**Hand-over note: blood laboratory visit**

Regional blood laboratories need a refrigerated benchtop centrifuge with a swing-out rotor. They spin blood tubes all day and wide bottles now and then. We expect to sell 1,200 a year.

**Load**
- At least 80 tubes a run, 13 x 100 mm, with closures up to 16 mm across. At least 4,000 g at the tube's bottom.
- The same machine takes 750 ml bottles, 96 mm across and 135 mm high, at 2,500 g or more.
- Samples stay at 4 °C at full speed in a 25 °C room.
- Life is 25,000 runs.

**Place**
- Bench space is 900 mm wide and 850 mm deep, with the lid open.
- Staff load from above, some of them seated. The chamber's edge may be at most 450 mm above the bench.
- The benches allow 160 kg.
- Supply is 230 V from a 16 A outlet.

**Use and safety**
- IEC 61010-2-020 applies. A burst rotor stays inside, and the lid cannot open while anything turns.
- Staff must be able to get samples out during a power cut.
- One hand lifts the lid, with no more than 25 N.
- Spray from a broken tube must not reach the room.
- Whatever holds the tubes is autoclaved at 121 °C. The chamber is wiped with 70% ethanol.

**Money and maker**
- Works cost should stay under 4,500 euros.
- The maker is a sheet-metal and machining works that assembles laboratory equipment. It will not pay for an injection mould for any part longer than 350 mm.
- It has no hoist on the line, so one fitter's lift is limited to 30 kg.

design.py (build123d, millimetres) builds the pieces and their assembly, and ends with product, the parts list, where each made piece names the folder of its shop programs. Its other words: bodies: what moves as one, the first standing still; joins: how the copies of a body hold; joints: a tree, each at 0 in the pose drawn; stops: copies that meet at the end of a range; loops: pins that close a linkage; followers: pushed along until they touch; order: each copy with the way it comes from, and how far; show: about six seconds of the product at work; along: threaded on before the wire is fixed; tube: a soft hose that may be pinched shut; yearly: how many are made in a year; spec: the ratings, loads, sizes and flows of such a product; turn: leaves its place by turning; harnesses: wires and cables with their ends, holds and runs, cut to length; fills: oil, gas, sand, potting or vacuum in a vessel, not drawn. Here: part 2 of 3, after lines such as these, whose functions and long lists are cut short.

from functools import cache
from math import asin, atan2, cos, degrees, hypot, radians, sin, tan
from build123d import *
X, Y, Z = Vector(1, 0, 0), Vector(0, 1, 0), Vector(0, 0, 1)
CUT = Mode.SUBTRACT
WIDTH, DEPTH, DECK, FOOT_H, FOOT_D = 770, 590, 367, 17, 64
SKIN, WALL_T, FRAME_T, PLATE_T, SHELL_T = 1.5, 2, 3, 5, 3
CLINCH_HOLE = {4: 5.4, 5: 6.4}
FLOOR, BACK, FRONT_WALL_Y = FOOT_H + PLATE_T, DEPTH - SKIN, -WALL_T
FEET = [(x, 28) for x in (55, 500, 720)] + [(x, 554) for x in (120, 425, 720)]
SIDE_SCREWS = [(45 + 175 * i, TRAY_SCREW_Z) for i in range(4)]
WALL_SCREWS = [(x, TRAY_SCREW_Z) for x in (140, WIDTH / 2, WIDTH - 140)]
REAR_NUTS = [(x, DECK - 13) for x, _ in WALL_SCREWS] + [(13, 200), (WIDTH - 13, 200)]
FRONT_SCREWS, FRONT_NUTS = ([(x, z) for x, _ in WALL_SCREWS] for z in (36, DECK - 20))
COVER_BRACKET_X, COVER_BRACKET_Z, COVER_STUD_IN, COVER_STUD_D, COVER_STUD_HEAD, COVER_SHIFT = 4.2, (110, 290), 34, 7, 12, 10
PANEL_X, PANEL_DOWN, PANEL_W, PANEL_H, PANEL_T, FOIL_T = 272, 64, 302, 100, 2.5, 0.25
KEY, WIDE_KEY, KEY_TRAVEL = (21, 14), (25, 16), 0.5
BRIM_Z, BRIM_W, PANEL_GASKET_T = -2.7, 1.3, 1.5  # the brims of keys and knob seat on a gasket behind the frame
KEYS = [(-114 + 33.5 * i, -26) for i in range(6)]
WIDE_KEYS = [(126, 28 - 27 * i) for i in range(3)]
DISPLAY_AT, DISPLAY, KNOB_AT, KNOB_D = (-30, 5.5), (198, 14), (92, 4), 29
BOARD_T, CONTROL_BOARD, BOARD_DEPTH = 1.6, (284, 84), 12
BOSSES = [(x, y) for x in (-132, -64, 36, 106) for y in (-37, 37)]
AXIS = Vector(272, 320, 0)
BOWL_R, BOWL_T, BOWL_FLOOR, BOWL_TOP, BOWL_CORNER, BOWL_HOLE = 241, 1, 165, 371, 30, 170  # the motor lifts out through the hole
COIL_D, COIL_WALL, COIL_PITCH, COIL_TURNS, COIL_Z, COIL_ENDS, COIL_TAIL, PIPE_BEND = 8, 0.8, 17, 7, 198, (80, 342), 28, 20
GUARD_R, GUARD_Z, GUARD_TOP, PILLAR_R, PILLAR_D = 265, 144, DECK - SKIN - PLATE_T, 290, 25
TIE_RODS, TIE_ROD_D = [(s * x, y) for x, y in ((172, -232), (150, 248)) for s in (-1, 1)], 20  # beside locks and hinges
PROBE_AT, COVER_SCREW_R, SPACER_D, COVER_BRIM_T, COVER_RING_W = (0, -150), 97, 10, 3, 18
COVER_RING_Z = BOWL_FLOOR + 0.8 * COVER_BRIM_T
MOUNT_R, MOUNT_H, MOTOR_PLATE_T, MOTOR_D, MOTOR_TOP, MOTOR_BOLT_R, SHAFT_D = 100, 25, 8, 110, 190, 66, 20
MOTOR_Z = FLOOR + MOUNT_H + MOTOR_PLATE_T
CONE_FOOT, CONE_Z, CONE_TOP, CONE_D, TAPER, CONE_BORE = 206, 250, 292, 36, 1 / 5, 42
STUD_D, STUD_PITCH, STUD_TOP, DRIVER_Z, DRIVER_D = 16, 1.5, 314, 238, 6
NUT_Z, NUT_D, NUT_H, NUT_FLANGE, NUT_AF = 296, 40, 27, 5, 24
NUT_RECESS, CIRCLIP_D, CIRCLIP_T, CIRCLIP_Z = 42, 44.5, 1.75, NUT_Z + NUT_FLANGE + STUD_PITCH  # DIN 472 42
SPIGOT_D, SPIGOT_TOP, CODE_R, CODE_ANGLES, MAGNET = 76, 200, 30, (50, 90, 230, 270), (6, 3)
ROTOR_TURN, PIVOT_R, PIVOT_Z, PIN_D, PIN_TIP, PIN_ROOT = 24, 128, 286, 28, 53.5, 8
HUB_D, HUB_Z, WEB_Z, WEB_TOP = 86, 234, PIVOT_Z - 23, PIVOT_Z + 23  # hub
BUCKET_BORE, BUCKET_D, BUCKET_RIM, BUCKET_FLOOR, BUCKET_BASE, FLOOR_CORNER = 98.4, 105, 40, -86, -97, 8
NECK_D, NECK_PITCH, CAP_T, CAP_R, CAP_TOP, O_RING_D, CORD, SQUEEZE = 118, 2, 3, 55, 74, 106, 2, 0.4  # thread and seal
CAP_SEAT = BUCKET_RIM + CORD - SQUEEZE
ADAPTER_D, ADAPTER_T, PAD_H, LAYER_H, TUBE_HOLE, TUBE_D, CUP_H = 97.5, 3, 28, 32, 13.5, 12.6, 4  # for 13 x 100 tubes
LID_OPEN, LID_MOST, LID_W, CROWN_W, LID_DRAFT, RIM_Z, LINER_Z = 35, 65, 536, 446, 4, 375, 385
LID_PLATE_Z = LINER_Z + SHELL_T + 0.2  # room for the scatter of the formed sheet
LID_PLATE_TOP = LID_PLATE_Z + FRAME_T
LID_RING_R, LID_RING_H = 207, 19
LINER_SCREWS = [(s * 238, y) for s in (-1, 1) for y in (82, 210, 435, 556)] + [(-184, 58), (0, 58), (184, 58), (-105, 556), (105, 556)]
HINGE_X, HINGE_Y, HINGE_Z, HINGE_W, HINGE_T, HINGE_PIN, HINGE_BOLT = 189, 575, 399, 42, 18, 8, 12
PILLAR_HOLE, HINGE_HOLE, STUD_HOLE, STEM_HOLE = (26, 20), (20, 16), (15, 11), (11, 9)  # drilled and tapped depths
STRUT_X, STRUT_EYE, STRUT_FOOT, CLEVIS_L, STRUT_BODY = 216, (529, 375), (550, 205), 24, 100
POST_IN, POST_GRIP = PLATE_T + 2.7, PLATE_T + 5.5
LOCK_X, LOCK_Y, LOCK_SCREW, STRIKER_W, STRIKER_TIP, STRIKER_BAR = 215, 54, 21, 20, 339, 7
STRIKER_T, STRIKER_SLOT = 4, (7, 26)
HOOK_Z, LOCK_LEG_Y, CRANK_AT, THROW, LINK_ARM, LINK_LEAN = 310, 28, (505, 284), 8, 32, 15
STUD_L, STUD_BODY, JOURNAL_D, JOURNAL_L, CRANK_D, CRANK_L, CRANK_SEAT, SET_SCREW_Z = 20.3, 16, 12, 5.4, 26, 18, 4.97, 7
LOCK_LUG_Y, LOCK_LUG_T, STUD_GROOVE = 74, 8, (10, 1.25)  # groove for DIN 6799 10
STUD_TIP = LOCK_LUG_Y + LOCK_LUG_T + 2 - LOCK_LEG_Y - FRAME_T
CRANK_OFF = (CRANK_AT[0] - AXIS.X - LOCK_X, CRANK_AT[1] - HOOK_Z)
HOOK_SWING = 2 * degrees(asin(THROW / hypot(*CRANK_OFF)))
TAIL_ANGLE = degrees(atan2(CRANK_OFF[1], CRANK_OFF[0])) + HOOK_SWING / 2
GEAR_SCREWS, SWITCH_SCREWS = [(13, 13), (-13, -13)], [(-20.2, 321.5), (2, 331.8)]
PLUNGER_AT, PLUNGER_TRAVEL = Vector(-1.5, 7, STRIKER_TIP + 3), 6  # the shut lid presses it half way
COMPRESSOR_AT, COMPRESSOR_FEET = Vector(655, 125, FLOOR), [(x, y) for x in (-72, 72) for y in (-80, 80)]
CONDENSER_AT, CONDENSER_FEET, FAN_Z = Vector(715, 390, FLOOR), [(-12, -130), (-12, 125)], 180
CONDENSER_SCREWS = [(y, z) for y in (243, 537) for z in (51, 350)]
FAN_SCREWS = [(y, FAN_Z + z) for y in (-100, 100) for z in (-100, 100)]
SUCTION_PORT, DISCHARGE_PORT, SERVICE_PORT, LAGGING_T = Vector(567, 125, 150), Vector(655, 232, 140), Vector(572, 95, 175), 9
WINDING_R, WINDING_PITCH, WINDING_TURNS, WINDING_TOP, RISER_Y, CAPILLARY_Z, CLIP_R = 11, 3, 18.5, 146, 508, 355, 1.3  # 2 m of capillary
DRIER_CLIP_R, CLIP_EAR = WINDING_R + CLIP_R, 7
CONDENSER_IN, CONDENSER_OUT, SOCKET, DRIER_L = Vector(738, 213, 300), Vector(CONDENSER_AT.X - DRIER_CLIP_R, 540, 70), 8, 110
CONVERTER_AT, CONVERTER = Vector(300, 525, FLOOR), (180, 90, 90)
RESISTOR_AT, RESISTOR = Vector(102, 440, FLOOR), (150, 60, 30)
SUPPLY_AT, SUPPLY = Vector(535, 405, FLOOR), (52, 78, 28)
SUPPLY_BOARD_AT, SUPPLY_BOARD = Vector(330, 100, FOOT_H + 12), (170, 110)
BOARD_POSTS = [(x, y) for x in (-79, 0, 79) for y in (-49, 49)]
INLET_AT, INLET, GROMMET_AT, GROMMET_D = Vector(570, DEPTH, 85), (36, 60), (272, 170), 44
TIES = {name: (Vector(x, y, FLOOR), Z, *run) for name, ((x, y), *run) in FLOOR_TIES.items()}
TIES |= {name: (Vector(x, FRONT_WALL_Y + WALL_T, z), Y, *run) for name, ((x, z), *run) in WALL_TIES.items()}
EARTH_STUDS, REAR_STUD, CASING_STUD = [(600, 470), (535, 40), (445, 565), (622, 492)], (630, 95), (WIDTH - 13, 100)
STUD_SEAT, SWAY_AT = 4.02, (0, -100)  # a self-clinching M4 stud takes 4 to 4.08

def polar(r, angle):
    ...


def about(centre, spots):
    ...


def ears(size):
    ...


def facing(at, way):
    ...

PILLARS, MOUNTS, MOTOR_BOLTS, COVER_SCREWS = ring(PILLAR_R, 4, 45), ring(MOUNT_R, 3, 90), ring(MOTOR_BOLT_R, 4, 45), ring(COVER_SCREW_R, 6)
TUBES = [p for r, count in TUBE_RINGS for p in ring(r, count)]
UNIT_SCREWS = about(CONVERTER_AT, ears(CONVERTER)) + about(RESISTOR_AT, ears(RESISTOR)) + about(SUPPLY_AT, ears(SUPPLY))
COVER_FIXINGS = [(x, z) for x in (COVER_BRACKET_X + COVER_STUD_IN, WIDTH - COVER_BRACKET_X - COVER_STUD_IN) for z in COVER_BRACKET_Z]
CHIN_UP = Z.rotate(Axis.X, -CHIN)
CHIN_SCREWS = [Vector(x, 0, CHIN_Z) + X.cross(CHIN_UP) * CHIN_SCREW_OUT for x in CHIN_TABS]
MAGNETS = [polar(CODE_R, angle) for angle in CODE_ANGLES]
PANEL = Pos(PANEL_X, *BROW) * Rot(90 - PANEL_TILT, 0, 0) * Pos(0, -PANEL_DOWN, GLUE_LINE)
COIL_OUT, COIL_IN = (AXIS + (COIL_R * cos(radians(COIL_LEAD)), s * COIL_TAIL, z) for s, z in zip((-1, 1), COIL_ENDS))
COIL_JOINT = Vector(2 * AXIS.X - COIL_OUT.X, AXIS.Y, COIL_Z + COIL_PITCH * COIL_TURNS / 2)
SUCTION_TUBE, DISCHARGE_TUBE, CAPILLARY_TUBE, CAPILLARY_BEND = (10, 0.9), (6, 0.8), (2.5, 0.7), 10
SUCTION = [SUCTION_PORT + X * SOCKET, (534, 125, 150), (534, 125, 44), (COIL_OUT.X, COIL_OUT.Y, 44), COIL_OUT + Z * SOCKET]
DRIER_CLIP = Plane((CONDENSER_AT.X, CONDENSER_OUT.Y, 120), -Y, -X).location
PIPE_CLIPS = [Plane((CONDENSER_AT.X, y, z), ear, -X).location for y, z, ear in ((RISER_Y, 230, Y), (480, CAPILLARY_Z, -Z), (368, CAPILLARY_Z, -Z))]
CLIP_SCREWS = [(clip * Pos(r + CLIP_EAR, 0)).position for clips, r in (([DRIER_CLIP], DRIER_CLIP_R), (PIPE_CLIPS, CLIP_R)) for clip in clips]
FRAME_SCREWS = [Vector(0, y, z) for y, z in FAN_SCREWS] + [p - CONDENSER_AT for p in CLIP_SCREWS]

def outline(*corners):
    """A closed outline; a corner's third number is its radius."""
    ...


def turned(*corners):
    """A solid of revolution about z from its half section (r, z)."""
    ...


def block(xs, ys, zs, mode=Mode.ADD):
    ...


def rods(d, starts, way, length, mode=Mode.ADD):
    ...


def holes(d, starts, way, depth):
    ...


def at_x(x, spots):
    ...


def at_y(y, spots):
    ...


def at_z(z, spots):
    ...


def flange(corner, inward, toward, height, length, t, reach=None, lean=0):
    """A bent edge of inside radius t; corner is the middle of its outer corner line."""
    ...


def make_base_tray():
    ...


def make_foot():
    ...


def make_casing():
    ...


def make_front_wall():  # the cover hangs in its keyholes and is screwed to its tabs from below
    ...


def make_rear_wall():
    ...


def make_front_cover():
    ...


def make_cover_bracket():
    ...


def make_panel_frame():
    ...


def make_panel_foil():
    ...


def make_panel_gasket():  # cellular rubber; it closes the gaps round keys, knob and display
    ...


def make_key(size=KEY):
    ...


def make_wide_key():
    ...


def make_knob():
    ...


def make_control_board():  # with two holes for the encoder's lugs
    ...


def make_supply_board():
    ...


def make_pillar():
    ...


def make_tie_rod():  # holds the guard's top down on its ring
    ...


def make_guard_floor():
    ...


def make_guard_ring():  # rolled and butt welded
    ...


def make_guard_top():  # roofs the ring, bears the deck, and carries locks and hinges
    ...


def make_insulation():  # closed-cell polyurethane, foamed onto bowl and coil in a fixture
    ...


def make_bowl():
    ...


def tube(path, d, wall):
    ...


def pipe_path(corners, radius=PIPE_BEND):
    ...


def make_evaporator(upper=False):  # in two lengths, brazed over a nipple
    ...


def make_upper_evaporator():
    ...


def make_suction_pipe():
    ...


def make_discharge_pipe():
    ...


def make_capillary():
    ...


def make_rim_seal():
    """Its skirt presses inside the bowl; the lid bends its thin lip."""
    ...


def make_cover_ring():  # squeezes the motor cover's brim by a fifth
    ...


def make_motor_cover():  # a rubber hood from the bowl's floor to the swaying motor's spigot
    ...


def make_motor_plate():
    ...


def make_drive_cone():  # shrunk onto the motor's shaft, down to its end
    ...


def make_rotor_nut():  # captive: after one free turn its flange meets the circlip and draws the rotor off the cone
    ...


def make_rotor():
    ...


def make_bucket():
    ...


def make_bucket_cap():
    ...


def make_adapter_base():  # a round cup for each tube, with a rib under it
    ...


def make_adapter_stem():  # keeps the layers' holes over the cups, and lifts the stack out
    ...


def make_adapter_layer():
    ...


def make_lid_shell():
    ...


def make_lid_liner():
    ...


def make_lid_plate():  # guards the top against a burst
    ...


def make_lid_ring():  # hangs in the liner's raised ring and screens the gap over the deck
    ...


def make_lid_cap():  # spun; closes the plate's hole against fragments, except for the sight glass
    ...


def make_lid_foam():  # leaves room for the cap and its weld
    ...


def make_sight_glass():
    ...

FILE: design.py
def tab(width, tip, radius):
    """A tongue whose shoulders lie on the lid plate."""
    half = [(width / 2, tip, radius), (width / 2, LID_PLATE_TOP), (width / 2 + 3, LID_PLATE_TOP), (width / 2 + 3, LID_PLATE_TOP + 4)]
    return outline(*half, *[(-c[0], *c[1:]) for c in half[::-1]])


def make_striker():
    with BuildPart() as striker:
        with BuildSketch(Plane.YZ):
            add(tab(STRIKER_W, STRIKER_TIP, 3))
            with Locations((0, STRIKER_TIP + STRIKER_BAR)):
                RectangleRounded(10, 24, 1.5, align=(Align.CENTER, Align.MIN), mode=CUT)
        extrude(amount=STRIKER_T / 2, both=True)
    return striker.part


def make_strut_lug():
    with BuildPart() as lug:
        with BuildSketch(Plane.YZ):
            add(tab(14, STRUT_EYE[1] - 8, 6))
        extrude(amount=PLATE_T / 2, both=True)
        holes(6.2, [(-PLATE_T, 0, STRUT_EYE[1])], X, 2 * PLATE_T)
    return lug.part


def make_hinge_fork():
    half, low = HINGE_W / 2 + 0.5 + FRAME_T, LID_PLATE_TOP - HINGE_Z
    with BuildPart() as fork:
        for s in (-1, 1):
            add(flange((s * half, -11.5, low + 28), X * -s, -Z, 28, 36, FRAME_T, reach=half))
        holes(HINGE_PIN + 0.1, [X * -half], X, 2 * half)
    return fork.part


HINGE_SECTION = [(-HINGE_T / 2, DECK - HINGE_Z), (HINGE_T / 2, DECK - HINGE_Z), (HINGE_T / 2 - 2, 7, 6), (2 - HINGE_T / 2, 7, 6)]


def make_hinge_block():
    with BuildPart() as hinge:
        with BuildSketch(Plane.YZ):
            add(outline(*HINGE_SECTION))
        extrude(amount=HINGE_W / 2, both=True)
        holes(HINGE_PIN + 0.1, [X * -HINGE_W], X, 2 * HINGE_W)
        for d, depth in zip((5, 6), HINGE_HOLE):
            holes(d, [(s * HINGE_BOLT, 0, DECK - HINGE_Z) for s in (-1, 1)], Z, depth)
    return hinge.part


def make_strut_post():  # leads the gas spring's force into the guard's floor
    low = GUARD_Z - STRUT_FOOT[1]
    with BuildPart() as post:
        with BuildSketch(Plane.YZ):
            add(outline((-12, low), (12, low), (12, 12, 10), (-12, 12, 10)))
            Circle((HINGE_PIN + 0.1) / 2, mode=CUT)
        extrude(amount=PLATE_T / 2, both=True)
    return post.part


# ---- Lock

def make_lock_bracket():
    t, top, crank = FRAME_T, GUARD_TOP, Vector(CRANK_OFF[0], CRANK_AT[1])
    with BuildPart() as bracket:
        add(flange((5, LOCK_LEG_Y, top), Y, -Z, 99, 72, t, reach=43))
        with Locations((0, LOCK_Y, top)):
            Box(*STRIKER_SLOT, 2 * t, mode=CUT)
        holes(CLINCH_HOLE[5], [(s * LOCK_SCREW, LOCK_Y, top) for s in (-1, 1)], -Z, t)
        for d, spots in ((6.6, [(0, HOOK_Z)]), (9, about(crank, [(0, 0)])), (4.5, about(crank, GEAR_SCREWS)), (4.2, SWITCH_SCREWS)):
            holes(d, at_y(LOCK_LEG_Y, spots), Y, t)
    return bracket.part


def make_lock_lug():  # welded under the guard's top; the pivot stud's far end lies in it
    with BuildPart() as lug:
        with BuildSketch(Plane.XZ):
            add(outline((-18, GUARD_TOP - HOOK_Z), (-18, -18, 16), (18, -18, 16), (18, GUARD_TOP - HOOK_Z)))
            Circle(JOURNAL_D / 2 + 0.25, mode=CUT)
        extrude(amount=-LOCK_LUG_T)
    return lug.part


def make_hook():
    """Its ramp draws the striker down; the crank's pin runs in the slot of its tail, and locks at dead centre."""
    with BuildPart() as hook:
        with BuildSketch(Plane.XZ):
            seat = STRIKER_TIP + STRIKER_BAR - HOOK_Z + 0.05
            add(outline((0, -6), (22, -6, 6), (22, seat + 10, 16), (-10, seat + 10, 3), (-10, seat + 3.5, 1), (-2, seat), (6, seat, 2), (6, 16, 4), (0, 8)))
            Circle(13)
            for length, angle, width in ((43, TAIL_ANGLE, 17), (LINK_ARM, -90 - LINK_LEAN, 16)):
                with Locations(polar(length / 2, angle)):
                    SlotCenterToCenter(length, width, rotation=angle)
            with Locations(polar(hypot(*CRANK_OFF), TAIL_ANGLE)):
                SlotCenterToCenter(2 * THROW + 1, 5.3, rotation=TAIL_ANGLE, mode=CUT)
            with Locations(polar(LINK_ARM, -90 - LINK_LEAN)):
                Circle(3.1, mode=CUT)
            Circle((JOURNAL_D + 0.15) / 2, mode=CUT)
        extrude(amount=PLATE_T / 2, both=True)
    return hook.part


def make_lock_link():
    with BuildPart() as link:
        with BuildSketch(Plane.XZ):
            SlotCenterToCenter(2 * LOCK_X, 14)
            with GridLocations(2 * LOCK_X, 0, 2, 1):
                Circle(3.1, mode=CUT)
        extrude(amount=FRAME_T)
    return link.part


def make_pivot_stud():
    r, groove, (drilled, tapped), (neck, wide) = JOURNAL_D / 2 - 0.04, STUD_L + JOURNAL_L, STUD_HOLE, STUD_GROOVE
    return turned((3, 0), (STUD_BODY / 2, 0), (STUD_BODY / 2, STUD_L), (r, STUD_L), (r, groove), (neck / 2, groove), (neck / 2, groove + wide), (r, groove + wide),
                  (r, STUD_TIP - 1), (r - 1, STUD_TIP), (0, STUD_TIP), (0, drilled), (2.5, drilled), (2.5, tapped), (3, tapped))


def make_crank():
    with BuildPart() as crank:
        add(washer(6, CRANK_D, CRANK_L))
        holes(CRANK_SEAT, [(THROW, 0, 0)], Z, CRANK_L)
        holes(4, [Z * SET_SCREW_Z], -X, CRANK_D)
    return crank.part


# ---- Bought parts: units by their outer sizes and fixings

def washer(bore, d, t):
    return turned((bore / 2, 0), (d / 2, 0), (d / 2, t), (bore / 2, t))


def screw(d, length, head, high, crown):
    return turned((0, -length), (d / 2, -length), (d / 2, 0), (head / 2, 0), (head / 2, high, crown), (0, high))


def button_screw(d, length):
    return screw(d, length, min(1.9 * d, 10.5), 0.55 * d, 0.45 * d)


def cap_screw(d, length):
    return screw(d, length, 1.5 * d + 1, d, 0.1 * d)


def make_nut():  # M4
    with BuildPart() as nut:
        with BuildSketch():
            RegularPolygon(3.5, 6, major_radius=False)
            Circle(2, mode=CUT)
        extrude(amount=3.2)
    return nut.part


def clinch_nut(d, body):
    return turned((d / 2, -0.9), (CLINCH_HOLE[d] / 2, -0.9), (CLINCH_HOLE[d] / 2, 0), (body / 2, 0), (body / 2, 2), (d / 2, 2))


def dowel(d, length):
    return turned((0, 0), (d / 2, 0), (d / 2, length), (0, length))


def clevis_pin(d, grip, groove):
    r = d / 2
    return turned((0, -2), (r + 2, -2), (r + 2, 0), (r, 0), (r, grip), (groove / 2, grip), (groove / 2, grip + 0.75), (r, grip + 0.75), (r, grip + 3), (0, grip + 3))


def make_cover_stud():
    neck, head, grip = COVER_STUD_D / 2, COVER_STUD_HEAD / 2, WALL_T + 0.2
    return turned((0, -5), (2, -5), (2, 0), (neck, 0), (neck, grip), (head, grip), (head, grip + 2.5, 1), (0, grip + 2.5))


def make_circlip():
    with BuildPart() as circlip:
        add(washer(CIRCLIP_D - 8.2, CIRCLIP_D, CIRCLIP_T))
        block((0, CIRCLIP_D), (-6, 6), (0, CIRCLIP_T), CUT)
    return circlip.part


def saddle_clip(r):
    with BuildPart() as clip:
        with BuildSketch(Plane.XZ):
            add(outline((r + CLIP_EAR + 5, 0), (r + CLIP_EAR + 5, 1), (r + 1, 1), (r + 1, r), (r, r), (r, 0)))
            with BuildSketch(), Locations((0, r)):
                Circle(r + 1)
                Circle(r, mode=CUT)
                Rectangle(4 * r, 2 * r, align=(Align.CENTER, Align.MAX), mode=CUT)
        extrude(amount=5, both=True)
        holes(4.5, [X * (r + CLIP_EAR)], Z, 1)
    return clip.part


def make_service_valve():  # a copper tail, the 1/4 SAE body and its cap
    return turned((2.2, -SOCKET), (3, -SOCKET), (3, 40), (6, 40), (6, 47), (5.5, 47), (5.5, 52), (7, 52), (7, 64, 1), (0, 64), (0, 44), (2.2, 44))


def make_lagging():
    path = pipe_path([SUCTION_PORT, *SUCTION[1:-1], (COIL_OUT.X, COIL_OUT.Y, GUARD_Z - PLATE_T)])
    return tube(path, SUCTION_TUBE[0] + 2 * LAGGING_T, LAGGING_T)


def make_sample_tube():  # 13 x 100, with its closure
    r = TUBE_D / 2
    return turned((0, 0), (r, 0, r - 0.5), (r, 88), (7.9, 88), (7.5, 107), (4, 107), (3, 104), (0, 104))


def make_mount():
    return turned((0, 10), (4, 10), (4, 0), (15, 0), (15, MOUNT_H), (4, MOUNT_H), (4, MOUNT_H - 10), (0, MOUNT_H - 10))


def make_motor():
    high, spigot, nose = MOTOR_TOP - MOTOR_Z, SPIGOT_TOP - MOTOR_Z, CONE_FOOT - 1 - MOTOR_Z
    with BuildPart() as motor:
        add(turned((0, 0), (75, 0), (75, 8), (MOTOR_D / 2, 8), (MOTOR_D / 2, high, 5), (SPIGOT_D / 2, high), (SPIGOT_D / 2, spigot),
                   (15, spigot), (15, nose), (SHAFT_D / 2 + 0.06, nose), (SHAFT_D / 2 + 0.06, 20), (0, 20)))  # the drive cone roofs the nose with the shaft seal
        rods(10, [(0, -CODE_R, spigot)], Z, HUB_Z - 3 - SPIGOT_TOP)  # reads the rotor's magnets
        block((-22, 22), (50, 78), (20, 60))  # terminal box
        block((-10, 10), (-64, -50), (30, 46))  # speed sensor
        holes(6.6, at_z(0, MOTOR_BOLTS), Z, 8)
    return motor.part


def make_motor_shaft():
    with BuildPart() as shaft:
        rods(SHAFT_D + 0.04, [Z * (MOTOR_Z + 20)], Z, CONE_FOOT + CONE_BORE - MOTOR_Z - 20)  # 20 s6
        chamfer(shaft.edges().sort_by(Axis.Z)[-1], 1)
        holes(DRIVER_D, [(-SHAFT_D, 0, DRIVER_Z)], X, 2 * SHAFT_D)  # ordered with this cross hole
    return shaft.part


def boxed_unit(size):
    """A cased unit on a foot with two ears."""
    w, d, h = size
    with BuildPart() as unit:
        block((-w / 2, w / 2), (-d / 2, d / 2), (0, h))
        block((-w / 2 - 13, w / 2 + 13), (-8, 8), (0, 2))
        holes(4.5, at_z(0, ears(size)), Z, 2)
    return unit.part


def make_compressor():
    suction, discharge, service = (port - COMPRESSOR_AT for port in (SUCTION_PORT, DISCHARGE_PORT, SERVICE_PORT))
    with BuildPart() as unit:
        with BuildSketch(Plane.XY.offset(12)):
            SlotOverall(190, 140, rotation=90)
        extrude(amount=180)
        fillet(unit.edges().group_by(Axis.Z)[-1], 50)
        block((-84, 84), (-92, 92), (10, 13))
        rods(22, at_z(0, COMPRESSOR_FEET), Z, 18)  # rubber grommets with sleeves
        holes(5.5, at_z(0, COMPRESSOR_FEET), Z, 18)
        block((-92, -50), (-62, -20), (45, 95))  # terminal box with starter and cut-out
        rods(13, [suction], X, 25)
        holes(10.1, [suction], X, SOCKET + 2)
        rods(9, [discharge], -Z, 35)
        rods(8, [discharge - Z * 28], -Y, 20)
        holes(6.1, [discharge], -Z, SOCKET + 2)
        rods(9, [service], X, 22)  # process stub, to evacuate and charge
        holes(6.1, [service], X, SOCKET + 2)
    return unit.part


def make_condenser():
    inlet, outlet, side = CONDENSER_IN - CONDENSER_AT, CONDENSER_OUT - CONDENSER_AT, WIDTH - SKIN - CONDENSER_AT.X
    nuts = [Vector(p) - CONDENSER_AT for p in at_x(WIDTH - SKIN, CONDENSER_SCREWS)]
    with BuildPart() as unit:
        block((0, side - 8), (-168, 168), (20, 338))
        block((0, 30), (-140, 140), (0, 20))
        block((10, side), (-164, 164), (42, 320), CUT)
        holes(212, [Z * FAN_Z], X, 10)
        with Locations((28, 0, FAN_Z)), GridLocations(0, 8, 1, 40):  # fins at a coarse pitch
            Box(30, 1, 290)
        block((-22, 0), (-140, 140), (0, 2))
        holes(4.5, at_z(0, CONDENSER_FEET), Z, 2)
        holes(4, FRAME_SCREWS, X, 9)
        rods(12, nuts, -X, 10)
        holes(5, nuts, -X, 12)
        for port, way in ((inlet, Y), (outlet, X)):
            rods(9, [port], -Z, 35)
            rods(8, [port - Z * 28], way, 16 if way == X else 10)
            holes(6.1, [port], -Z, SOCKET + 2)
    return unit.part


def make_fan():
    with BuildPart() as fan:
        block((-112.5, 112.5), (-112.5, 112.5), (0, 4))
        rods(222, [(0, 0, 0)], Z, 80)
        holes(214, [(0, 0, 0)], Z, 80)
        holes(4.5, [(y, z - FAN_Z, 0) for y, z in FAN_SCREWS], Z, 4)
        rods(90, [Z * 60], Z, 20)
        block((-108, 108), (-5, 5), (74, 80))
        block((-5, 5), (-108, 108), (74, 80))
        rods(12, [Z * 20], Z, 40)
        with Locations(Z * 78):  # rings of the finger guard
            for d in range(108, 200, 18):
                add(washer(d - 3, d, 2))
    return fan.part


def make_impeller():
    with BuildPart() as impeller:
        add(turned((0, 12), (45, 12), (45, 59.9), (6.05, 59.9), (6.05, 19.9), (0, 19.9)))
        with Locations(Z * 36), PolarLocations(70, 5):
            Box(62, 56, 2, rotation=(35, 0, 0))
    return impeller.part


def make_drier():
    return turned((2, 0), (3, 0), (3, 16), (9.5, 24), (9.5, DRIER_L - 22), (2.5, DRIER_L - 12), (2.5, DRIER_L), (1.3, DRIER_L), (1.3, DRIER_L - 12), (2, DRIER_L - 22))


def make_reducer():
    bore = COIL_D / 2 - COIL_WALL - 0.05
    return turned((1.3, -SOCKET), (bore, -SOCKET), (bore, 0), (COIL_D / 2, 0), (2.5, 4), (1.3, 4))


def make_inlet():
    w, h = INLET
    with BuildPart() as inlet:
        block((-w / 2, w / 2), (-45, 0), (-h / 2, h / 2))
        block((-w / 2 - 2, w / 2 + 2), (0, 2), (-h / 2 - 2, h / 2 + 2))
        block((-11, 11), (2, 4), (8, 26))  # rocker
        block((-w / 2 - 0.5, w / 2 + 0.5), (-SKIN - 2, -SKIN), (-8, 8))  # catches
        with BuildSketch(Plane.XZ.offset(-2)), Locations((0, -14)):  # IEC 60320 C20
            RectangleRounded(29, 21, 3)
            with Locations((-6.5, -4), (6.5, -4), (0, 4)):
                Rectangle(5, 2, mode=CUT)
        extrude(amount=19, mode=CUT)
    return inlet.part


def make_grommet():
    r = GROMMET_D / 2
    return turned((r - 3, -1.5), (r + 1.5, -1.5), (r + 1.5, 0), (r, 0), (r, WALL_T), (r + 3, WALL_T), (r + 3, WALL_T + 2), (r - 3, WALL_T + 2))


def make_tie_mount():
    with BuildPart() as mount:
        block((-9.5, 9.5), (-9.5, 9.5), (0, 1.5))
        block((-4.5, 4.5), (-3, 3), (1.5, 5))
        block((-2.5, 2.5), (-3, 3), (1.5, 3.5), CUT)
    return mount.part


def make_lock_motor():
    with BuildPart() as motor:
        block((-19, 19), (-22, 0), (-19, 19))
        rods(21, [(19, -11, -8)], X, 50)
        holes(6.1, [(0, 0, 0)], -Y, 22)
        holes(4, at_y(0, GEAR_SCREWS), -Y, 8)
    return motor.part


def make_lock_shaft():
    with BuildPart() as shaft:
        rods(6, [Z * -27], Z, 41)
        block((-3, -2.5), (-3, 3), (0, 14), CUT)
        with BuildSketch(Plane.XY.offset(-27)):  # socket for the emergency release key
            RegularPolygon(2, 6, major_radius=False)
        extrude(amount=6, mode=CUT)
    return shaft.part


def make_lid_switch():
    with BuildPart() as switch:
        block((-23, 5), (0, 10), (318.5, 334.5))
        holes(3.1, at_y(0, SWITCH_SCREWS), Y, 10)
        holes(3.1, [PLUNGER_AT], -Z, 13 + PLUNGER_TRAVEL)
    return switch.part


def make_key_switch():
    with BuildPart() as switch:
        block((-6, 6), (-6, 6), (0, 6))
        holes(4.1, [Z * (3 - KEY_TRAVEL)], Z, 6)
    return switch.part


def make_encoder():
    with BuildPart() as encoder:
        block((-6, 6), (-6, 6), (0, 6.5))
        rods(8, [Z * 6.5], Z, 6)
        holes(6.1, [Z * 3], Z, 10)
    return encoder.part


def make_encoder_shaft():
    with BuildPart() as shaft:
        rods(6, [Z * 3], Z, 24.5)
        block((-3, 3), (1.5, 3), (15, 28), CUT)
    return shaft.part


def make_display():
    w, h = DISPLAY
    with BuildPart() as display:
        block((-w / 2 - 5, w / 2 + 5), (-h / 2 - 5, h / 2 + 5), (0, BOARD_DEPTH - PANEL_GASKET_T * 2 / 3))
        block((0.5 - w / 2, w / 2 - 0.5), (0.5 - h / 2, h / 2 - 0.5), (0, BOARD_DEPTH + PANEL_T))
    return display.part


def make_clevis():  # DIN 71752 G6x12
    with BuildPart() as clevis:
        block((-6, 6), (-6, 6), (-16, 7))
        rods(10, [Z * -CLEVIS_L], Z, 8)
        block((-3, 3), (-6, 6), (-12, 7), CUT)
        holes(6.1, [X * -6], X, 12)
        holes(6, [Z * -CLEVIS_L], Z, 12)
    return clevis.part


def make_gas_spring():
    return turned((0, 8), (3, 8), (3, 0), (7.5, 0, 2), (7.5, -STRUT_BODY), (3.05, -STRUT_BODY), (3.05, -6), (0, -6))


def make_gas_spring_rod():
    with BuildPart() as rod:
        rods(16, [X * -2.5], X, 5)
        block((-2.5, 2.5), (-4, 4), (0, 14))
        rods(6, [Z * 14], Z, 116)
        holes(HINGE_PIN + 0.1, [X * -2.5], X, 5)
    return rod.part


# ---- Places

def lid_at(angle):
    return Pos(AXIS.X, HINGE_Y, HINGE_Z) * Rot(-angle, 0, 0) * Pos(0, -HINGE_Y, -HINGE_Z)


def point(place, *at):
    return (place * Pos(*at)).position


def heading(place, way):
    return point(place, way) - place.position


def strut_line(angle):
    return point(lid_at(angle), 0, *STRUT_EYE) - Vector(AXIS.X, *STRUT_FOOT)


SIDES = (-1, 1)
CENTRE, LID = Pos(AXIS), lid_at(LID_OPEN)
ROTOR = CENTRE * Rot(0, 0, ROTOR_TURN)
BUCKETS = [ROTOR * Rot(0, 0, 90 * i - 90) * Pos(PIVOT_R, 0, PIVOT_Z) for i in range(4)]
HINGES = [Pos(AXIS.X + s * HINGE_X, HINGE_Y, HINGE_Z) for s in SIDES]
HINGE_GRIP = HINGE_W + 2 * FRAME_T + 1.4
STRUT_WAY = strut_line(LID_OPEN).normalized()
STRUT_FEET = [Plane((AXIS.X + s * STRUT_X, *STRUT_FOOT), X, STRUT_WAY).location for s in SIDES]
STRUT_EYES = [foot * Pos(0, 0, strut_line(LID_OPEN).length) for foot in STRUT_FEET]
LOCKS = [Pos(AXIS.X + s * LOCK_X, 0) for s in SIDES]
HOOKS = [lock * Pos(0, LOCK_Y, HOOK_Z) * Rot(0, HOOK_SWING, 0) for lock in LOCKS]
LINK_EYES = [point(hook, *at_y(-PLATE_T / 2 - 0.2, [polar(LINK_ARM, -90 - LINK_LEAN)])[0]) for hook in HOOKS]
LEG_BACK = LOCK_LEG_Y + FRAME_T
STUDS = [facing(point(lock, 0, LEG_BACK, HOOK_Z), Y) for lock in LOCKS]
POST_PINS = [facing(foot.position - X * s * POST_IN, X * s) for s, foot in zip(SIDES, STRUT_FEET)]
LOCK_MOTOR = Pos(CRANK_AT[0], LOCK_LEG_Y, CRANK_AT[1])
CRANK = LOCK_MOTOR * Pos(0, 5) * Rot(0, 90 + HOOK_SWING - TAIL_ANGLE, 0) * Rot(-90, 0, 0)
LID_SWITCH = LOCKS[0] * Pos(0, LOCK_LEG_Y + 12)
ON_BOARD = PANEL * Pos(0, 0, -BOARD_DEPTH)
EARTHS = [Pos(p) for p in at_z(FLOOR, EARTH_STUDS)] + [facing(p, -Y) for p in at_y(BACK, [REAR_STUD]) + at_y(BACK - SKIN, [CASING_STUD])]
FAN = Plane(CONDENSER_AT + Z * FAN_Z, Y, -X).location

if __name__ == "__main__":
    m4, m5, m8, bolt = button_screw(4, 8), button_screw(5, 8), cap_screw(8, 16), cap_screw(10, 20)
    foot, mount, pillar, bracket, key, wide_key = make_foot(), make_mount(), make_pillar(), make_cover_bracket(), make_key(), make_wide_key()
    bucket, cap, pad, layer, sample = make_bucket(), make_bucket_cap(), make_adapter_base(), make_adapter_layer(), make_sample_tube()
    clip_5, clip_6, clinch = washer(5, 11, 0.7), washer(6, 12, 0.7), clinch_nut(4, 7.9)
    assembly = Compound(children=[
        Location() * make_base_tray(),  # Base tray-1
        *[Pos(p) * foot for p in FEET],  # Foot
        *[Pos(p) * washer(5.3, 10, 1) for p in at_z(8, FEET)],  # Foot washer
        *[facing(p, -Z) * cap_screw(5, 16) for p in at_z(8, FEET)],  # Foot screw
        Location() * make_casing(),  # Casing-1
        *[facing(p, X) * m5 for p in at_x(WIDTH, SIDE_SCREWS + CONDENSER_SCREWS)],  # Casing screw
        *[facing(p, -X) * m5 for p in at_x(0, SIDE_SCREWS)],  # Casing screw
        *[facing(p, -Y) * clinch for p in at_y(BACK - SKIN, REAR_NUTS)],  # Clinch nut
        *[facing(p, Y) * clinch for p in at_y(SKIN, FRONT_NUTS)],  # Clinch nut
        Location() * make_front_wall(),  # Front wall-1
        *[facing(p, -Y) * m4 for p in at_y(FRONT_WALL_Y, FRONT_SCREWS + FRONT_NUTS)],  # Front wall screw
        facing(*at_y(FRONT_WALL_Y, [GROMMET_AT]), Y) * make_grommet(),  # Grommet-1
        Pos(0, DEPTH) * make_rear_wall(),  # Rear wall-1
        *[facing(p, Y) * m4 for p in at_y(DEPTH, WALL_SCREWS + REAR_NUTS)],  # Rear wall screw
        Pos(INLET_AT) * make_inlet(),  # Mains inlet-1
        Location() * make_front_cover(),  # Front cover-1
        *[Pos(COVER_BRACKET_X, FRONT_WALL_Y, z) * bracket for z in COVER_BRACKET_Z],  # Cover bracket
        *[Pos(WIDTH - COVER_BRACKET_X, FRONT_WALL_Y, z) * Rot(0, 180, 0) * bracket for z in COVER_BRACKET_Z],  # Cover bracket
        *[facing(p, -Y) * clinch for p in at_y(FRONT_WALL_Y - WALL_T, COVER_FIXINGS)],  # Cover nut
        *[facing(p, Y) * make_cover_stud() for p in at_y(FRONT_WALL_Y, COVER_FIXINGS)],  # Cover stud
        *[facing(p + CHIN_UP * WALL_T, CHIN_UP) * clinch for p in CHIN_SCREWS],  # Wall nut
        *[facing(p - CHIN_UP * SHELL_T, -CHIN_UP) * m4 for p in CHIN_SCREWS],  # Cover screw
        PANEL * make_panel_frame(),  # Panel frame-1
        PANEL * Pos(0, 0, PANEL_T) * make_panel_foil(),  # Panel foil-1
        PANEL * Pos(0, 0, -PANEL_GASKET_T) * make_panel_gasket(),  # Panel gasket-1
        ON_BOARD * Pos(0, 0, -BOARD_T) * make_control_board(),  # Control board-1
        *[ON_BOARD * facing(p, -Z) * screw(2.9, 9.5, 5.5, 2.4, 1) for p in at_z(-BOARD_T, BOSSES)],  # Panel screw
        ON_BOARD * Pos(DISPLAY_AT) * make_display(),  # Display-1
        *[ON_BOARD * Pos(p) * make_key_switch() for p in KEYS + WIDE_KEYS],  # Key switch
        *[ON_BOARD * Pos(p) * dowel(4, 8) for p in at_z(3, KEYS + WIDE_KEYS)],  # Key stem
        *[PANEL * Pos(p) * key for p in KEYS],  # Key
        *[PANEL * Pos(p) * wide_key for p in WIDE_KEYS[:2]],  # Wide key
        PANEL * Pos(WIDE_KEYS[2]) * wide_key,  # Stop key-1
        ON_BOARD * Pos(KNOB_AT) * make_encoder(),  # Encoder-1
        ON_BOARD * Pos(KNOB_AT) * make_encoder_shaft(),  # Encoder shaft-1
        PANEL * Pos(KNOB_AT) * make_knob(),  # Knob-1
        *[CENTRE * Pos(p) * mount for p in at_z(FLOOR, MOUNTS)],  # Rubber mount
        CENTRE * Pos(0, 0, FLOOR + MOUNT_H) * make_motor_plate(),  # Motor plate-1
        *[CENTRE * facing(p, -Z) * washer(8.4, 16, 1.6) for p in at_z(FOOT_H, MOUNTS)],  # Mount washer
        *[CENTRE * facing(p, way) * m8 for z, way in ((FOOT_H - 1.6, -Z), (MOTOR_Z, Z)) for p in at_z(z, MOUNTS)],  # Mount screw
        *[CENTRE * Pos(p) * cap_screw(6, 16) for p in at_z(MOTOR_Z + 8, MOTOR_BOLTS)],  # Motor screw
        CENTRE * Pos(0, 0, MOTOR_Z) * make_motor(),  # Motor-1
        ROTOR * make_motor_shaft(),  # Motor shaft-1
        CENTRE * Pos(*SWAY_AT, MOTOR_Z) * boxed_unit((24, 20, 16)),  # Imbalance switch-1
        *[Pos(p) * m4 for p in at_z(MOTOR_Z + 2, about(AXIS + SWAY_AT, ears((24,))))],  # Sensor screw
        ROTOR * make_drive_cone(),  # Drive cone-1
        ROTOR * facing((-30, 0, DRIVER_Z), X) * washer(3.6, DRIVER_D, 60),  # Driver pin-1
        ROTOR * make_rotor(),  # Rotor-1
        ROTOR * Pos(0, 0, NUT_Z) * make_rotor_nut(),  # Rotor nut-1
        ROTOR * Pos(0, 0, CIRCLIP_Z) * make_circlip(),  # Circlip-1
        *[ROTOR * Pos(p) * dowel(*MAGNET) for p in at_z(HUB_Z, MAGNETS)],  # Code magnet
        *[b * bucket for b in BUCKETS],  # Bucket
        *[b * cap for b in BUCKETS],  # Bucket cap
        *[b * Pos(0, 0, CAP_SEAT - CORD / 2) * Torus((O_RING_D + CORD) / 2, CORD / 2) for b in BUCKETS],  # Cap gasket
        *[b * Pos(0, 0, BUCKET_FLOOR) * pad for b in BUCKETS],  # Adapter base
        *[b * Pos(0, 0, BUCKET_FLOOR + PAD_H) * make_adapter_stem() for b in BUCKETS],  # Adapter stem
        *[b * facing(Z * (BUCKET_FLOOR + PAD_H - ADAPTER_T), -Z) * button_screw(3, 10) for b in BUCKETS],  # Stem screw
        *[b * Pos(0, 0, BUCKET_FLOOR + PAD_H + LAYER_H * i) * layer for i in range(2) for b in BUCKETS],  # Adapter layer
        *[b * Pos(p) * sample for b in BUCKETS for p in at_z(BUCKET_FLOOR + PAD_H, TUBES)],  # Sample tube
        *[CENTRE * Pos(p) * pillar for p in at_z(FLOOR, PILLARS)],  # Pillar
        *[CENTRE * facing(p, way) * bolt for z, way in ((FOOT_H, -Z), (GUARD_Z, Z)) for p in at_z(z, PILLARS)],  # Pillar bolt
        CENTRE * Pos(0, 0, GUARD_Z - PLATE_T) * make_guard_floor(),  # Guard floor-1
        CENTRE * Pos(0, 0, GUARD_Z) * make_guard_ring(),  # Guard ring-1
        Pos(0, 0, GUARD_TOP) * make_guard_top(),  # Guard top-1
        *[CENTRE * Pos(p) * make_tie_rod() for p in at_z(GUARD_Z, TIE_RODS)],  # Tie rod
        *[CENTRE * facing(p, -Z) * bolt for p in at_z(GUARD_Z - PLATE_T, TIE_RODS)],  # Tie rod bolt
        *[lock * Pos(0, LOCK_LUG_Y, HOOK_Z) * make_lock_lug() for lock in LOCKS],  # Lock lug
        CENTRE * make_insulation(),  # Insulation-1
        CENTRE * Pos(0, 0, BOWL_FLOOR) * make_bowl(),  # Bowl-1
        CENTRE * make_evaporator(),  # Evaporator-1
        CENTRE * make_upper_evaporator(),  # Upper evaporator-1
        facing(COIL_JOINT - Y * 6, Y) * washer(5, 6.3, 12),  # Nipple-1
        CENTRE * Pos(*PROBE_AT, BOWL_FLOOR) * screw(6, 34, 14, 4, 3),  # Temperature sensor-1
        CENTRE * Pos(0, 0, BOWL_FLOOR) * make_motor_cover(),  # Motor cover-1
        CENTRE * Pos(0, 0, COVER_RING_Z) * make_cover_ring(),  # Cover ring-1
        *[CENTRE * Pos(p) * washer(4.3, SPACER_D, BOWL_FLOOR - BOWL_T - GUARD_Z) for p in at_z(GUARD_Z, COVER_SCREWS)],  # Bowl spacer
        *[CENTRE * Pos(p) * washer(4.3, 9, 0.8) for p in at_z(COVER_RING_Z + WALL_T, COVER_SCREWS)],  # Bowl washer
        *[CENTRE * Pos(p) * button_screw(4, 35) for p in at_z(COVER_RING_Z + WALL_T + 0.8, COVER_SCREWS)],  # Bowl screw
        CENTRE * make_rim_seal(),  # Rim seal-1
        Pos(COMPRESSOR_AT) * make_compressor(),  # Compressor-1
        *[Pos(COMPRESSOR_AT + p) * cap_screw(5, 25) for p in at_z(18, COMPRESSOR_FEET)],  # Compressor screw
        Pos(CONDENSER_AT) * make_condenser(),  # Condenser-1
        *[Pos(CONDENSER_AT + p) * m4 for p in at_z(2, CONDENSER_FEET)],  # Condenser screw
        FAN * make_fan(),  # Fan-1
        FAN * make_impeller(),  # Impeller-1
        *[facing(CONDENSER_AT + p, -X) * button_screw(4, 10) for p in at_x(-4, FAN_SCREWS)],  # Fan screw
        Pos(CONDENSER_OUT - Z * SOCKET) * make_drier(),  # Drier-1
        Pos(COIL_IN) * make_reducer(),  # Reducer-1
        Location() * make_suction_pipe(),  # Suction pipe-1
        Location() * make_discharge_pipe(),  # Discharge pipe-1
        Location() * make_capillary(),  # Capillary-1
        Location() * make_lagging(),  # Lagging-1
        facing(SERVICE_PORT, -X) * make_service_valve(),  # Service valve-1
        DRIER_CLIP * saddle_clip(DRIER_CLIP_R),  # Drier clip-1
        *[clip * saddle_clip(CLIP_R) for clip in PIPE_CLIPS],  # Pipe clip
        *[facing(p - X, -X) * m4 for p in CLIP_SCREWS],  # Clip screw
        Pos(CONVERTER_AT) * boxed_unit(CONVERTER),  # Converter-1
        Pos(RESISTOR_AT) * boxed_unit(RESISTOR),  # Brake resistor-1
        Pos(SUPPLY_AT) * boxed_unit(SUPPLY),  # Power supply-1
        *[Pos(p) * m4 for p in at_z(FLOOR + 2, UNIT_SCREWS)],  # Unit screw
        *[place * Pos(0, 0, -t) * dowel(4, 12) for place, t in zip(EARTHS, [PLATE_T] * 4 + [SKIN] * 2)],  # Earth stud
        *[place * washer(4.3, 8, 0.5) for place in EARTHS],  # Earth washer
        *[place * Pos(0, 0, 2) * make_nut() for place in EARTHS],  # Earth nut
        *[Pos(SUPPLY_BOARD_AT + p) * washer(3, 4.2, 12) for p in at_z(-12, BOARD_POSTS)],  # Standoff
        Pos(SUPPLY_BOARD_AT) * make_supply_board(),  # Supply board-1
        *[Pos(SUPPLY_BOARD_AT + p) * button_screw(3, 8) for p in at_z(BOARD_T, BOARD_POSTS)],  # Board screw
        *[Plane(p, way, up).location * make_tie_mount() for p, up, way, _ in TIES.values()],  # Tie mount
        *[lock * make_lock_bracket() for lock in LOCKS],  # Lock bracket
        *[lock * facing((s * LOCK_SCREW, LOCK_Y, GUARD_TOP - FRAME_T), -Z) * clinch_nut(5, 8.7) for lock in LOCKS for s in SIDES],  # Deck nut
        *[lock * Pos(s * LOCK_SCREW, LOCK_Y, DECK) * button_screw(5, 12) for lock in LOCKS for s in SIDES],  # Lock screw
        *[stud * make_pivot_stud() for stud in STUDS],  # Pivot stud
        *[stud * facing(Z * -FRAME_T, -Z) * button_screw(6, 12) for stud in STUDS],  # Stud screw
        *[stud * Pos(0, 0, STUD_L + JOURNAL_L) * washer(10, 20, 1.2) for stud in STUDS],  # Stud clip
        *[hook * make_hook() for hook in HOOKS],  # Hook
        Pos(LINK_EYES[0] + X * LOCK_X) * make_lock_link(),  # Lock link-1
        *[facing(p - Y * FRAME_T, Y) * clevis_pin(6, 8.5, 5) for p in LINK_EYES],  # Link pin
        *[facing(p + Y * (8.5 - FRAME_T), Y) * clip_5 for p in LINK_EYES],  # Link clip
        LOCK_MOTOR * make_lock_motor(),  # Lock motor-1
        CRANK * make_lock_shaft(),  # Lock motor shaft-1
        *[LOCK_MOTOR * facing(p, Y) * m4 for p in at_y(FRAME_T, GEAR_SCREWS)],  # Lock motor screw
        CRANK * make_crank(),  # Crank-1
        CRANK * Pos(THROW, 0, 5) * dowel(5, 20),  # Crank pin-1
        CRANK * facing((-12.5, 0, SET_SCREW_Z), -X) * dowel(4, -10),  # Set screw-1
        *[LOCKS[0] * facing(p, Y) * washer(3, 4.2, 12) for p in at_y(LOCK_LEG_Y, SWITCH_SCREWS)],  # Switch standoff
        LID_SWITCH * make_lid_switch(),  # Lid switch-1
        LID_SWITCH * Pos(PLUNGER_AT - Z * 1.5) * screw(3, 11, 6, 1.5, 0.5),  # Lid switch plunger-1
        *[LID_SWITCH * facing(p, Y) * button_screw(3, 16) for p in at_y(10, SWITCH_SCREWS)],  # Switch screw
        LID * make_lid_shell(),  # Lid shell-1
        LID * make_lid_liner(),  # Lid liner-1
        LID * make_lid_plate(),  # Lid plate-1
        LID * Pos(0, AXIS.Y, LID_PLATE_Z - LID_RING_H) * make_lid_ring(),  # Lid ring-1

        LID * Pos(0, AXIS.Y, LID_PLATE_TOP) * make_lid_cap(),  # Lid cap-1
        LID * Pos(0, AXIS.Y, LID_PLATE_TOP) * make_lid_foam(),  # Lid foam-1
        LID * Pos(0, AXIS.Y, 419.5) * make_sight_glass(),  # Sight glass-1
        *[LID * Pos(p) * clinch for p in at_z(LID_PLATE_TOP, LINER_SCREWS)],  # Liner nut
        *[LID * facing(p, -Z) * m4 for p in at_z(LINER_Z, LINER_SCREWS)],  # Liner screw
        *[LID * Pos(s * LOCK_X, LOCK_Y) * make_striker() for s in SIDES],  # Striker
        *[LID * Pos(s * STRUT_X, STRUT_EYE[0]) * make_strut_lug() for s in SIDES],  # Strut lug
        *[LID * Pos(s * HINGE_X, HINGE_Y, HINGE_Z) * make_hinge_fork() for s in SIDES],  # Hinge fork
        *[h * make_hinge_block() for h in HINGES],  # Hinge block
        *[h * facing(X * (0.2 - HINGE_GRIP / 2), X) * clevis_pin(HINGE_PIN, HINGE_GRIP, 6) for h in HINGES],  # Hinge pin
        *[h * facing(X * (0.2 + HINGE_GRIP / 2), X) * clip_6 for h in HINGES],  # Hinge clip
        *[h * facing((s * HINGE_BOLT, 0, GUARD_TOP - HINGE_Z), -Z) * cap_screw(6, 20) for h in HINGES for s in SIDES],  # Hinge screw
        *[Pos(point(pin, 0, 0, PLATE_T / 2)) * make_strut_post() for pin in POST_PINS],  # Strut post
        *[pin * clevis_pin(HINGE_PIN, POST_GRIP, 6) for pin in POST_PINS],  # Post pin
        *[pin * Pos(0, 0, POST_GRIP) * clip_6 for pin in POST_PINS],  # Post clip
        *[eye * make_clevis() for eye in STRUT_EYES],  # Clevis
        *[eye * facing(X * -6, X) * clevis_pin(6, 12.3, 5) for eye in STRUT_EYES],  # Clevis pin
        *[eye * facing(X * 6.3, X) * clip_5 for eye in STRUT_EYES],  # Clevis clip
        *[eye * Pos(0, 0, -CLEVIS_L) * make_gas_spring() for eye in STRUT_EYES],  # Gas spring
        *[place * make_gas_spring_rod() for place in STRUT_FEET],  # Gas spring rod
    ])


def copies(name, count, first=1):
    return [f"{name}-{i}" for i in range(first, first + count)]


def put(names, way=Z, travel=40, **how):
    return {"put": [names] if isinstance(names, str) else names, "from": way, "travel": travel, **how}


def group(name, first, *steps):
    return {"group": name, "steps": [{"put": [first]}, *steps]}


def joint(name, kind, on, moves, at, axis, **how):
    return {"name": name, "type": kind, "on": on, "moves": moves, "at": at, "axis": axis, **how}


def joined(how, other, *names):
    return [[name, other, how] for name in names]


WHITE, TURQUOISE, TEAL, ZINC, BLACK = "#eceef0", "#74c6c4 plastic", "#0b747c plastic", "zinc steel", "black plastic"
MADE = [
    ("steel DC01", WHITE + " paint", ["Casing", "Rear wall"]),
    ("steel DC01", ZINC, ["Lid cap"]),
    ("galvanised steel DX51D", ZINC, ["Front wall", "Cover bracket", "Lock bracket", "Lock link"]),
    ("mild steel S235", ZINC, ["Base tray", "Pillar", "Motor plate", "Lid plate", "Lid ring", "Hinge fork", "Strut lug", "Striker"]),
    ("structural steel S355", "dark grey paint", ["Guard floor", "Guard ring", "Guard top", "Tie rod", "Lock lug", "Strut post"]),
    ("case-hardening steel 16MnCr5", "blackened steel", ["Hook"]),
    ("free-cutting steel 11SMnPb30", ZINC, ["Crank"]),
    ("alloy steel 42CrMo4", ZINC, ["Pivot stud"]),
    ("alloy steel 42CrMo4", "nickel steel", ["Rotor", "Drive cone", "Rotor nut"]),
    ("stainless steel 304", "stainless steel", ["Bowl", "Cover ring"]),
    ("aluminium 7075-T6", "aluminium", ["Bucket"]),
    ("aluminium 6061-T6", WHITE + " paint", ["Hinge block"]),
    ("aluminium 6061-T6", "aluminium", ["Adapter stem"]),
    ("copper", "copper", ["Evaporator", "Upper evaporator", "Suction pipe", "Discharge pipe", "Capillary"]),
    ("ABS V0", TURQUOISE, ["Front cover", "Lid liner"]),
    ("ABS V0", WHITE + " plastic", ["Lid shell", "Panel frame"]),
    ("ABS", "#a9d3de plastic", ["Key", "Wide key"]),
    ("ABS", TEAL, ["Knob"]),
    ("PET", TEAL, ["Panel foil"]),
    ("PC", "clear", ["Sight glass"]),
    ("PPSU", "#c09614 clear", ["Bucket cap"]),
    ("PP", "dark grey plastic", ["Adapter layer"]),
    ("PP-GF30", "dark grey plastic", ["Adapter base"]),
    ("rubber EPDM", "#c4c6ca rubber", ["Rim seal"]),
    ("rubber EPDM", "black rubber", ["Foot", "Motor cover"]),
    ("foam", "black foam", ["Panel gasket"]),
    ("foam", "#e6dba4 foam", ["Insulation", "Lid foam"]),
    ("FR4", "green plastic", ["Control board", "Supply board"]),
]
PATCH = " with locking patch"
STANDARD = {
    "ISO7380 M3x8": ["Board screw"], "ISO7380 M3x16": ["Switch screw"], "ISO7380 M4x35 A2": ["Bowl screw"], "ISO7380 M3x10 A2": ["Stem screw"], "ISO7380 M5x8": ["Casing screw"],
    "ISO7380 M4x8": ["Front wall screw", "Rear wall screw", "Cover screw", "Unit screw", "Liner screw"], "ISO4762 M5x16": ["Foot screw"],
    "ISO7380 M4x8" + PATCH: ["Sensor screw", "Condenser screw", "Lock motor screw", "Clip screw"], "ISO7380 M4x10" + PATCH: ["Fan screw"], "ISO4026 M4x10" + PATCH: ["Set screw"],
    "ISO7380 M5x12" + PATCH: ["Lock screw"], "ISO7380 M6x12" + PATCH: ["Stud screw"], "ISO4762 M5x25" + PATCH: ["Compressor screw"], "ISO4762 M6x20" + PATCH: ["Hinge screw"],
    "ISO4762 M6x16" + PATCH: ["Motor screw"], "ISO4762 M8x16" + PATCH: ["Mount screw"], "ISO4762 M10x20" + PATCH: ["Pillar bolt", "Tie rod bolt"], "TAPPING 2.9x9.5": ["Panel screw"],
    "ISO7089 M5": ["Foot washer"], "ISO7089 M8": ["Mount washer"], "NYLON M4": ["Bowl washer"],
    "CLINCH M4": ["Clinch nut", "Cover nut", "Wall nut", "Liner nut"], "CLINCH M5": ["Deck nut"], "STUD M4x12": ["Earth stud"], "ISO4032 M4": ["Earth nut"],
    "STANDOFF M3x12": ["Standoff", "Switch standoff"], "ISO2338 5x20": ["Crank pin"],
    "DIN6799 5": ["Link clip", "Clevis clip"], "DIN6799 6": ["Hinge clip", "Post clip"], "DIN6799 10": ["Stud clip"], "MAGNET 6x3": ["Code magnet"],
}
UNITS = {  # as sold: each piece with its material, finish and grams
    "internal circlip DIN 472 42 x 1.75, stainless": [("Circlip", "stainless spring steel", "stainless steel", 6)],
    "shoulder screw M4 x 5, shoulder 7 x 2.2": [("Cover stud", "steel", ZINC, 3)],
    "slotted spring pin ISO 8752 6 x 60": [("Driver pin", "spring steel", "blackened steel", 8)],  # 6.4 across when free, drawn as fitted
    "grooved clevis pin 8 x 53": [("Hinge pin", "steel", ZINC, 22)],
    "grooved clevis pin 8 x 14": [("Post pin", "steel", ZINC, 7)],
    "grooved clevis pin 6 x 12": [("Link pin", "steel", ZINC, 4)],
    "grooved clevis pin 6 x 15": [("Clevis pin", "steel", ZINC, 5)],
    "clevis DIN 71752 G6x12": [("Clevis", "steel", "chrome", 15)],
    "gas strut 210 N, 15/6, stroke 60": [("Gas spring", "steel", "black paint", 70), ("Gas spring rod", "steel", "chrome", 35)],
    "rubber mount 30 x 25, tapped M8 at both ends": [("Rubber mount", "rubber NR", "black rubber", 45)],
    "induction motor 3 x 230 V 1000 W from 4600 to 15000 rpm, with shaft seal, thermal cut-out, speed sensor and rotor code sensor": [
        ("Motor", "steel", "black paint", 9500), ("Motor shaft", "steel", "steel", 430)],
    "imbalance switch 5 V": [("Imbalance switch", "PBT", BLACK, 25)],
    "temperature sensor NTC 10k": [("Temperature sensor", "stainless steel", "stainless steel", 8)],
    "hermetic compressor 230 V 550 W with starter and thermal cut-out": [("Compressor", "steel", "black paint", 14000)],
    "finned condenser 340 x 340": [("Condenser", "copper", "black paint", 4200)],
    "axial fan 225 x 80, 230 V 45 W, with finger guard": [("Fan", "PBT", BLACK, 1300), ("Impeller", "PBT", BLACK, 500)],
    "filter drier 19 x 110": [("Drier", "copper", "copper", 50)],
    "access valve 1/4 SAE with cap, on a 6 mm copper tail": [("Service valve", "copper", "copper", 25)],
    "closed-cell foam lagging tape, wound 9 thick": [("Lagging", "foam", "black foam", 15)],
    "half saddle clip 25": [("Drier clip", "steel", ZINC, 5)],
    "half saddle clip 2.5": [("Pipe clip", "PA6", BLACK, 0.3)],
    "brazing nipple 6.3 x 12": [("Nipple", "copper", "copper", 1)],
    "capillary reducer 8 to 2.5": [("Reducer", "copper", "copper", 3)],
    "frequency converter 230 V 1100 W with brake chopper and safe torque off input": [("Converter", "aluminium", "aluminium", 1800)],
    "brake resistor 150 ohm for 50 kJ a stop, cased, with thermal fuse": [("Brake resistor", "aluminium", "aluminium", 550)],
    "enclosed power supply 230 V to 12 V 25 W, class II": [("Power supply", "PC", BLACK, 200)],
    "snap-in mains inlet C20 16 A with switch, two fuses and filter": [("Mains inlet", "PA6", BLACK, 140)],
    "self-adhesive cable tie mount 19 x 19": [("Tie mount", "PA6", "white plastic", 1)],
    "silicone O-ring 104 x 2, 40 Shore A": [("Cap gasket", "silicone", "white rubber", 1.2)],  # stretched by 2% on the cap's rib
    "toothed lock washer DIN 6798 A 4.3": [("Earth washer", "steel", ZINC, 0.2)],
    "nylon spacer 10 x 20, bore 4.3": [("Bowl spacer", "PA6", "white plastic", 1.5)],
    "rubber grommet 44": [("Grommet", "rubber", "black rubber", 5)],
    "worm gear motor 12 V 8 W with end switches and a slip clutch for hand release": [("Lock motor", "zinc", ZINC, 170), ("Lock motor shaft", "steel", "steel", 10)],
    "microswitch 28 x 16 x 10 with long-travel plunger": [("Lid switch", "PBT", BLACK, 6), ("Lid switch plunger", "PBT", "red plastic", 0.1)],
    "key switch 12 x 12, 3 N": [("Key switch", "PBT", BLACK, 1), ("Key stem", "PBT", BLACK, 0.1)],
    "rotary encoder 12 mm with detents": [("Encoder", "zinc", ZINC, 4), ("Encoder shaft", "aluminium", "aluminium", 2)],
    "LCD module 5 V 0.5 W, one line, I2C": [("Display", "glass", "#74b62e plastic", 70)],
    "blood tube 13 x 100, filled": [("Sample tube", "PET", "#f2601a plastic", 13)],
}
PIECES = {name: {"folder": name.lower().replace(" ", "_"), "material": material, "finish": finish} for material, finish, names in MADE for name in names}
PIECES |= {name: {"bought": size, "finish": "stainless steel" if "A2" in size else ZINC} for size, names in STANDARD.items() for name in names}
PIECES |= {name: {"bought": unit, "material": material, "finish": finish, "grams": grams} for unit, parts in UNITS.items() for name, material, finish, grams in parts}
PIECES["Stop key"] = PIECES["Wide key"] | {"finish": "#e5202a plastic"}
PIECES["Lock screw"]["finish"] = "blackened steel"
PIECES["Sample tube"]["prop"] = PIECES["Circlip"]["flexible"] = True
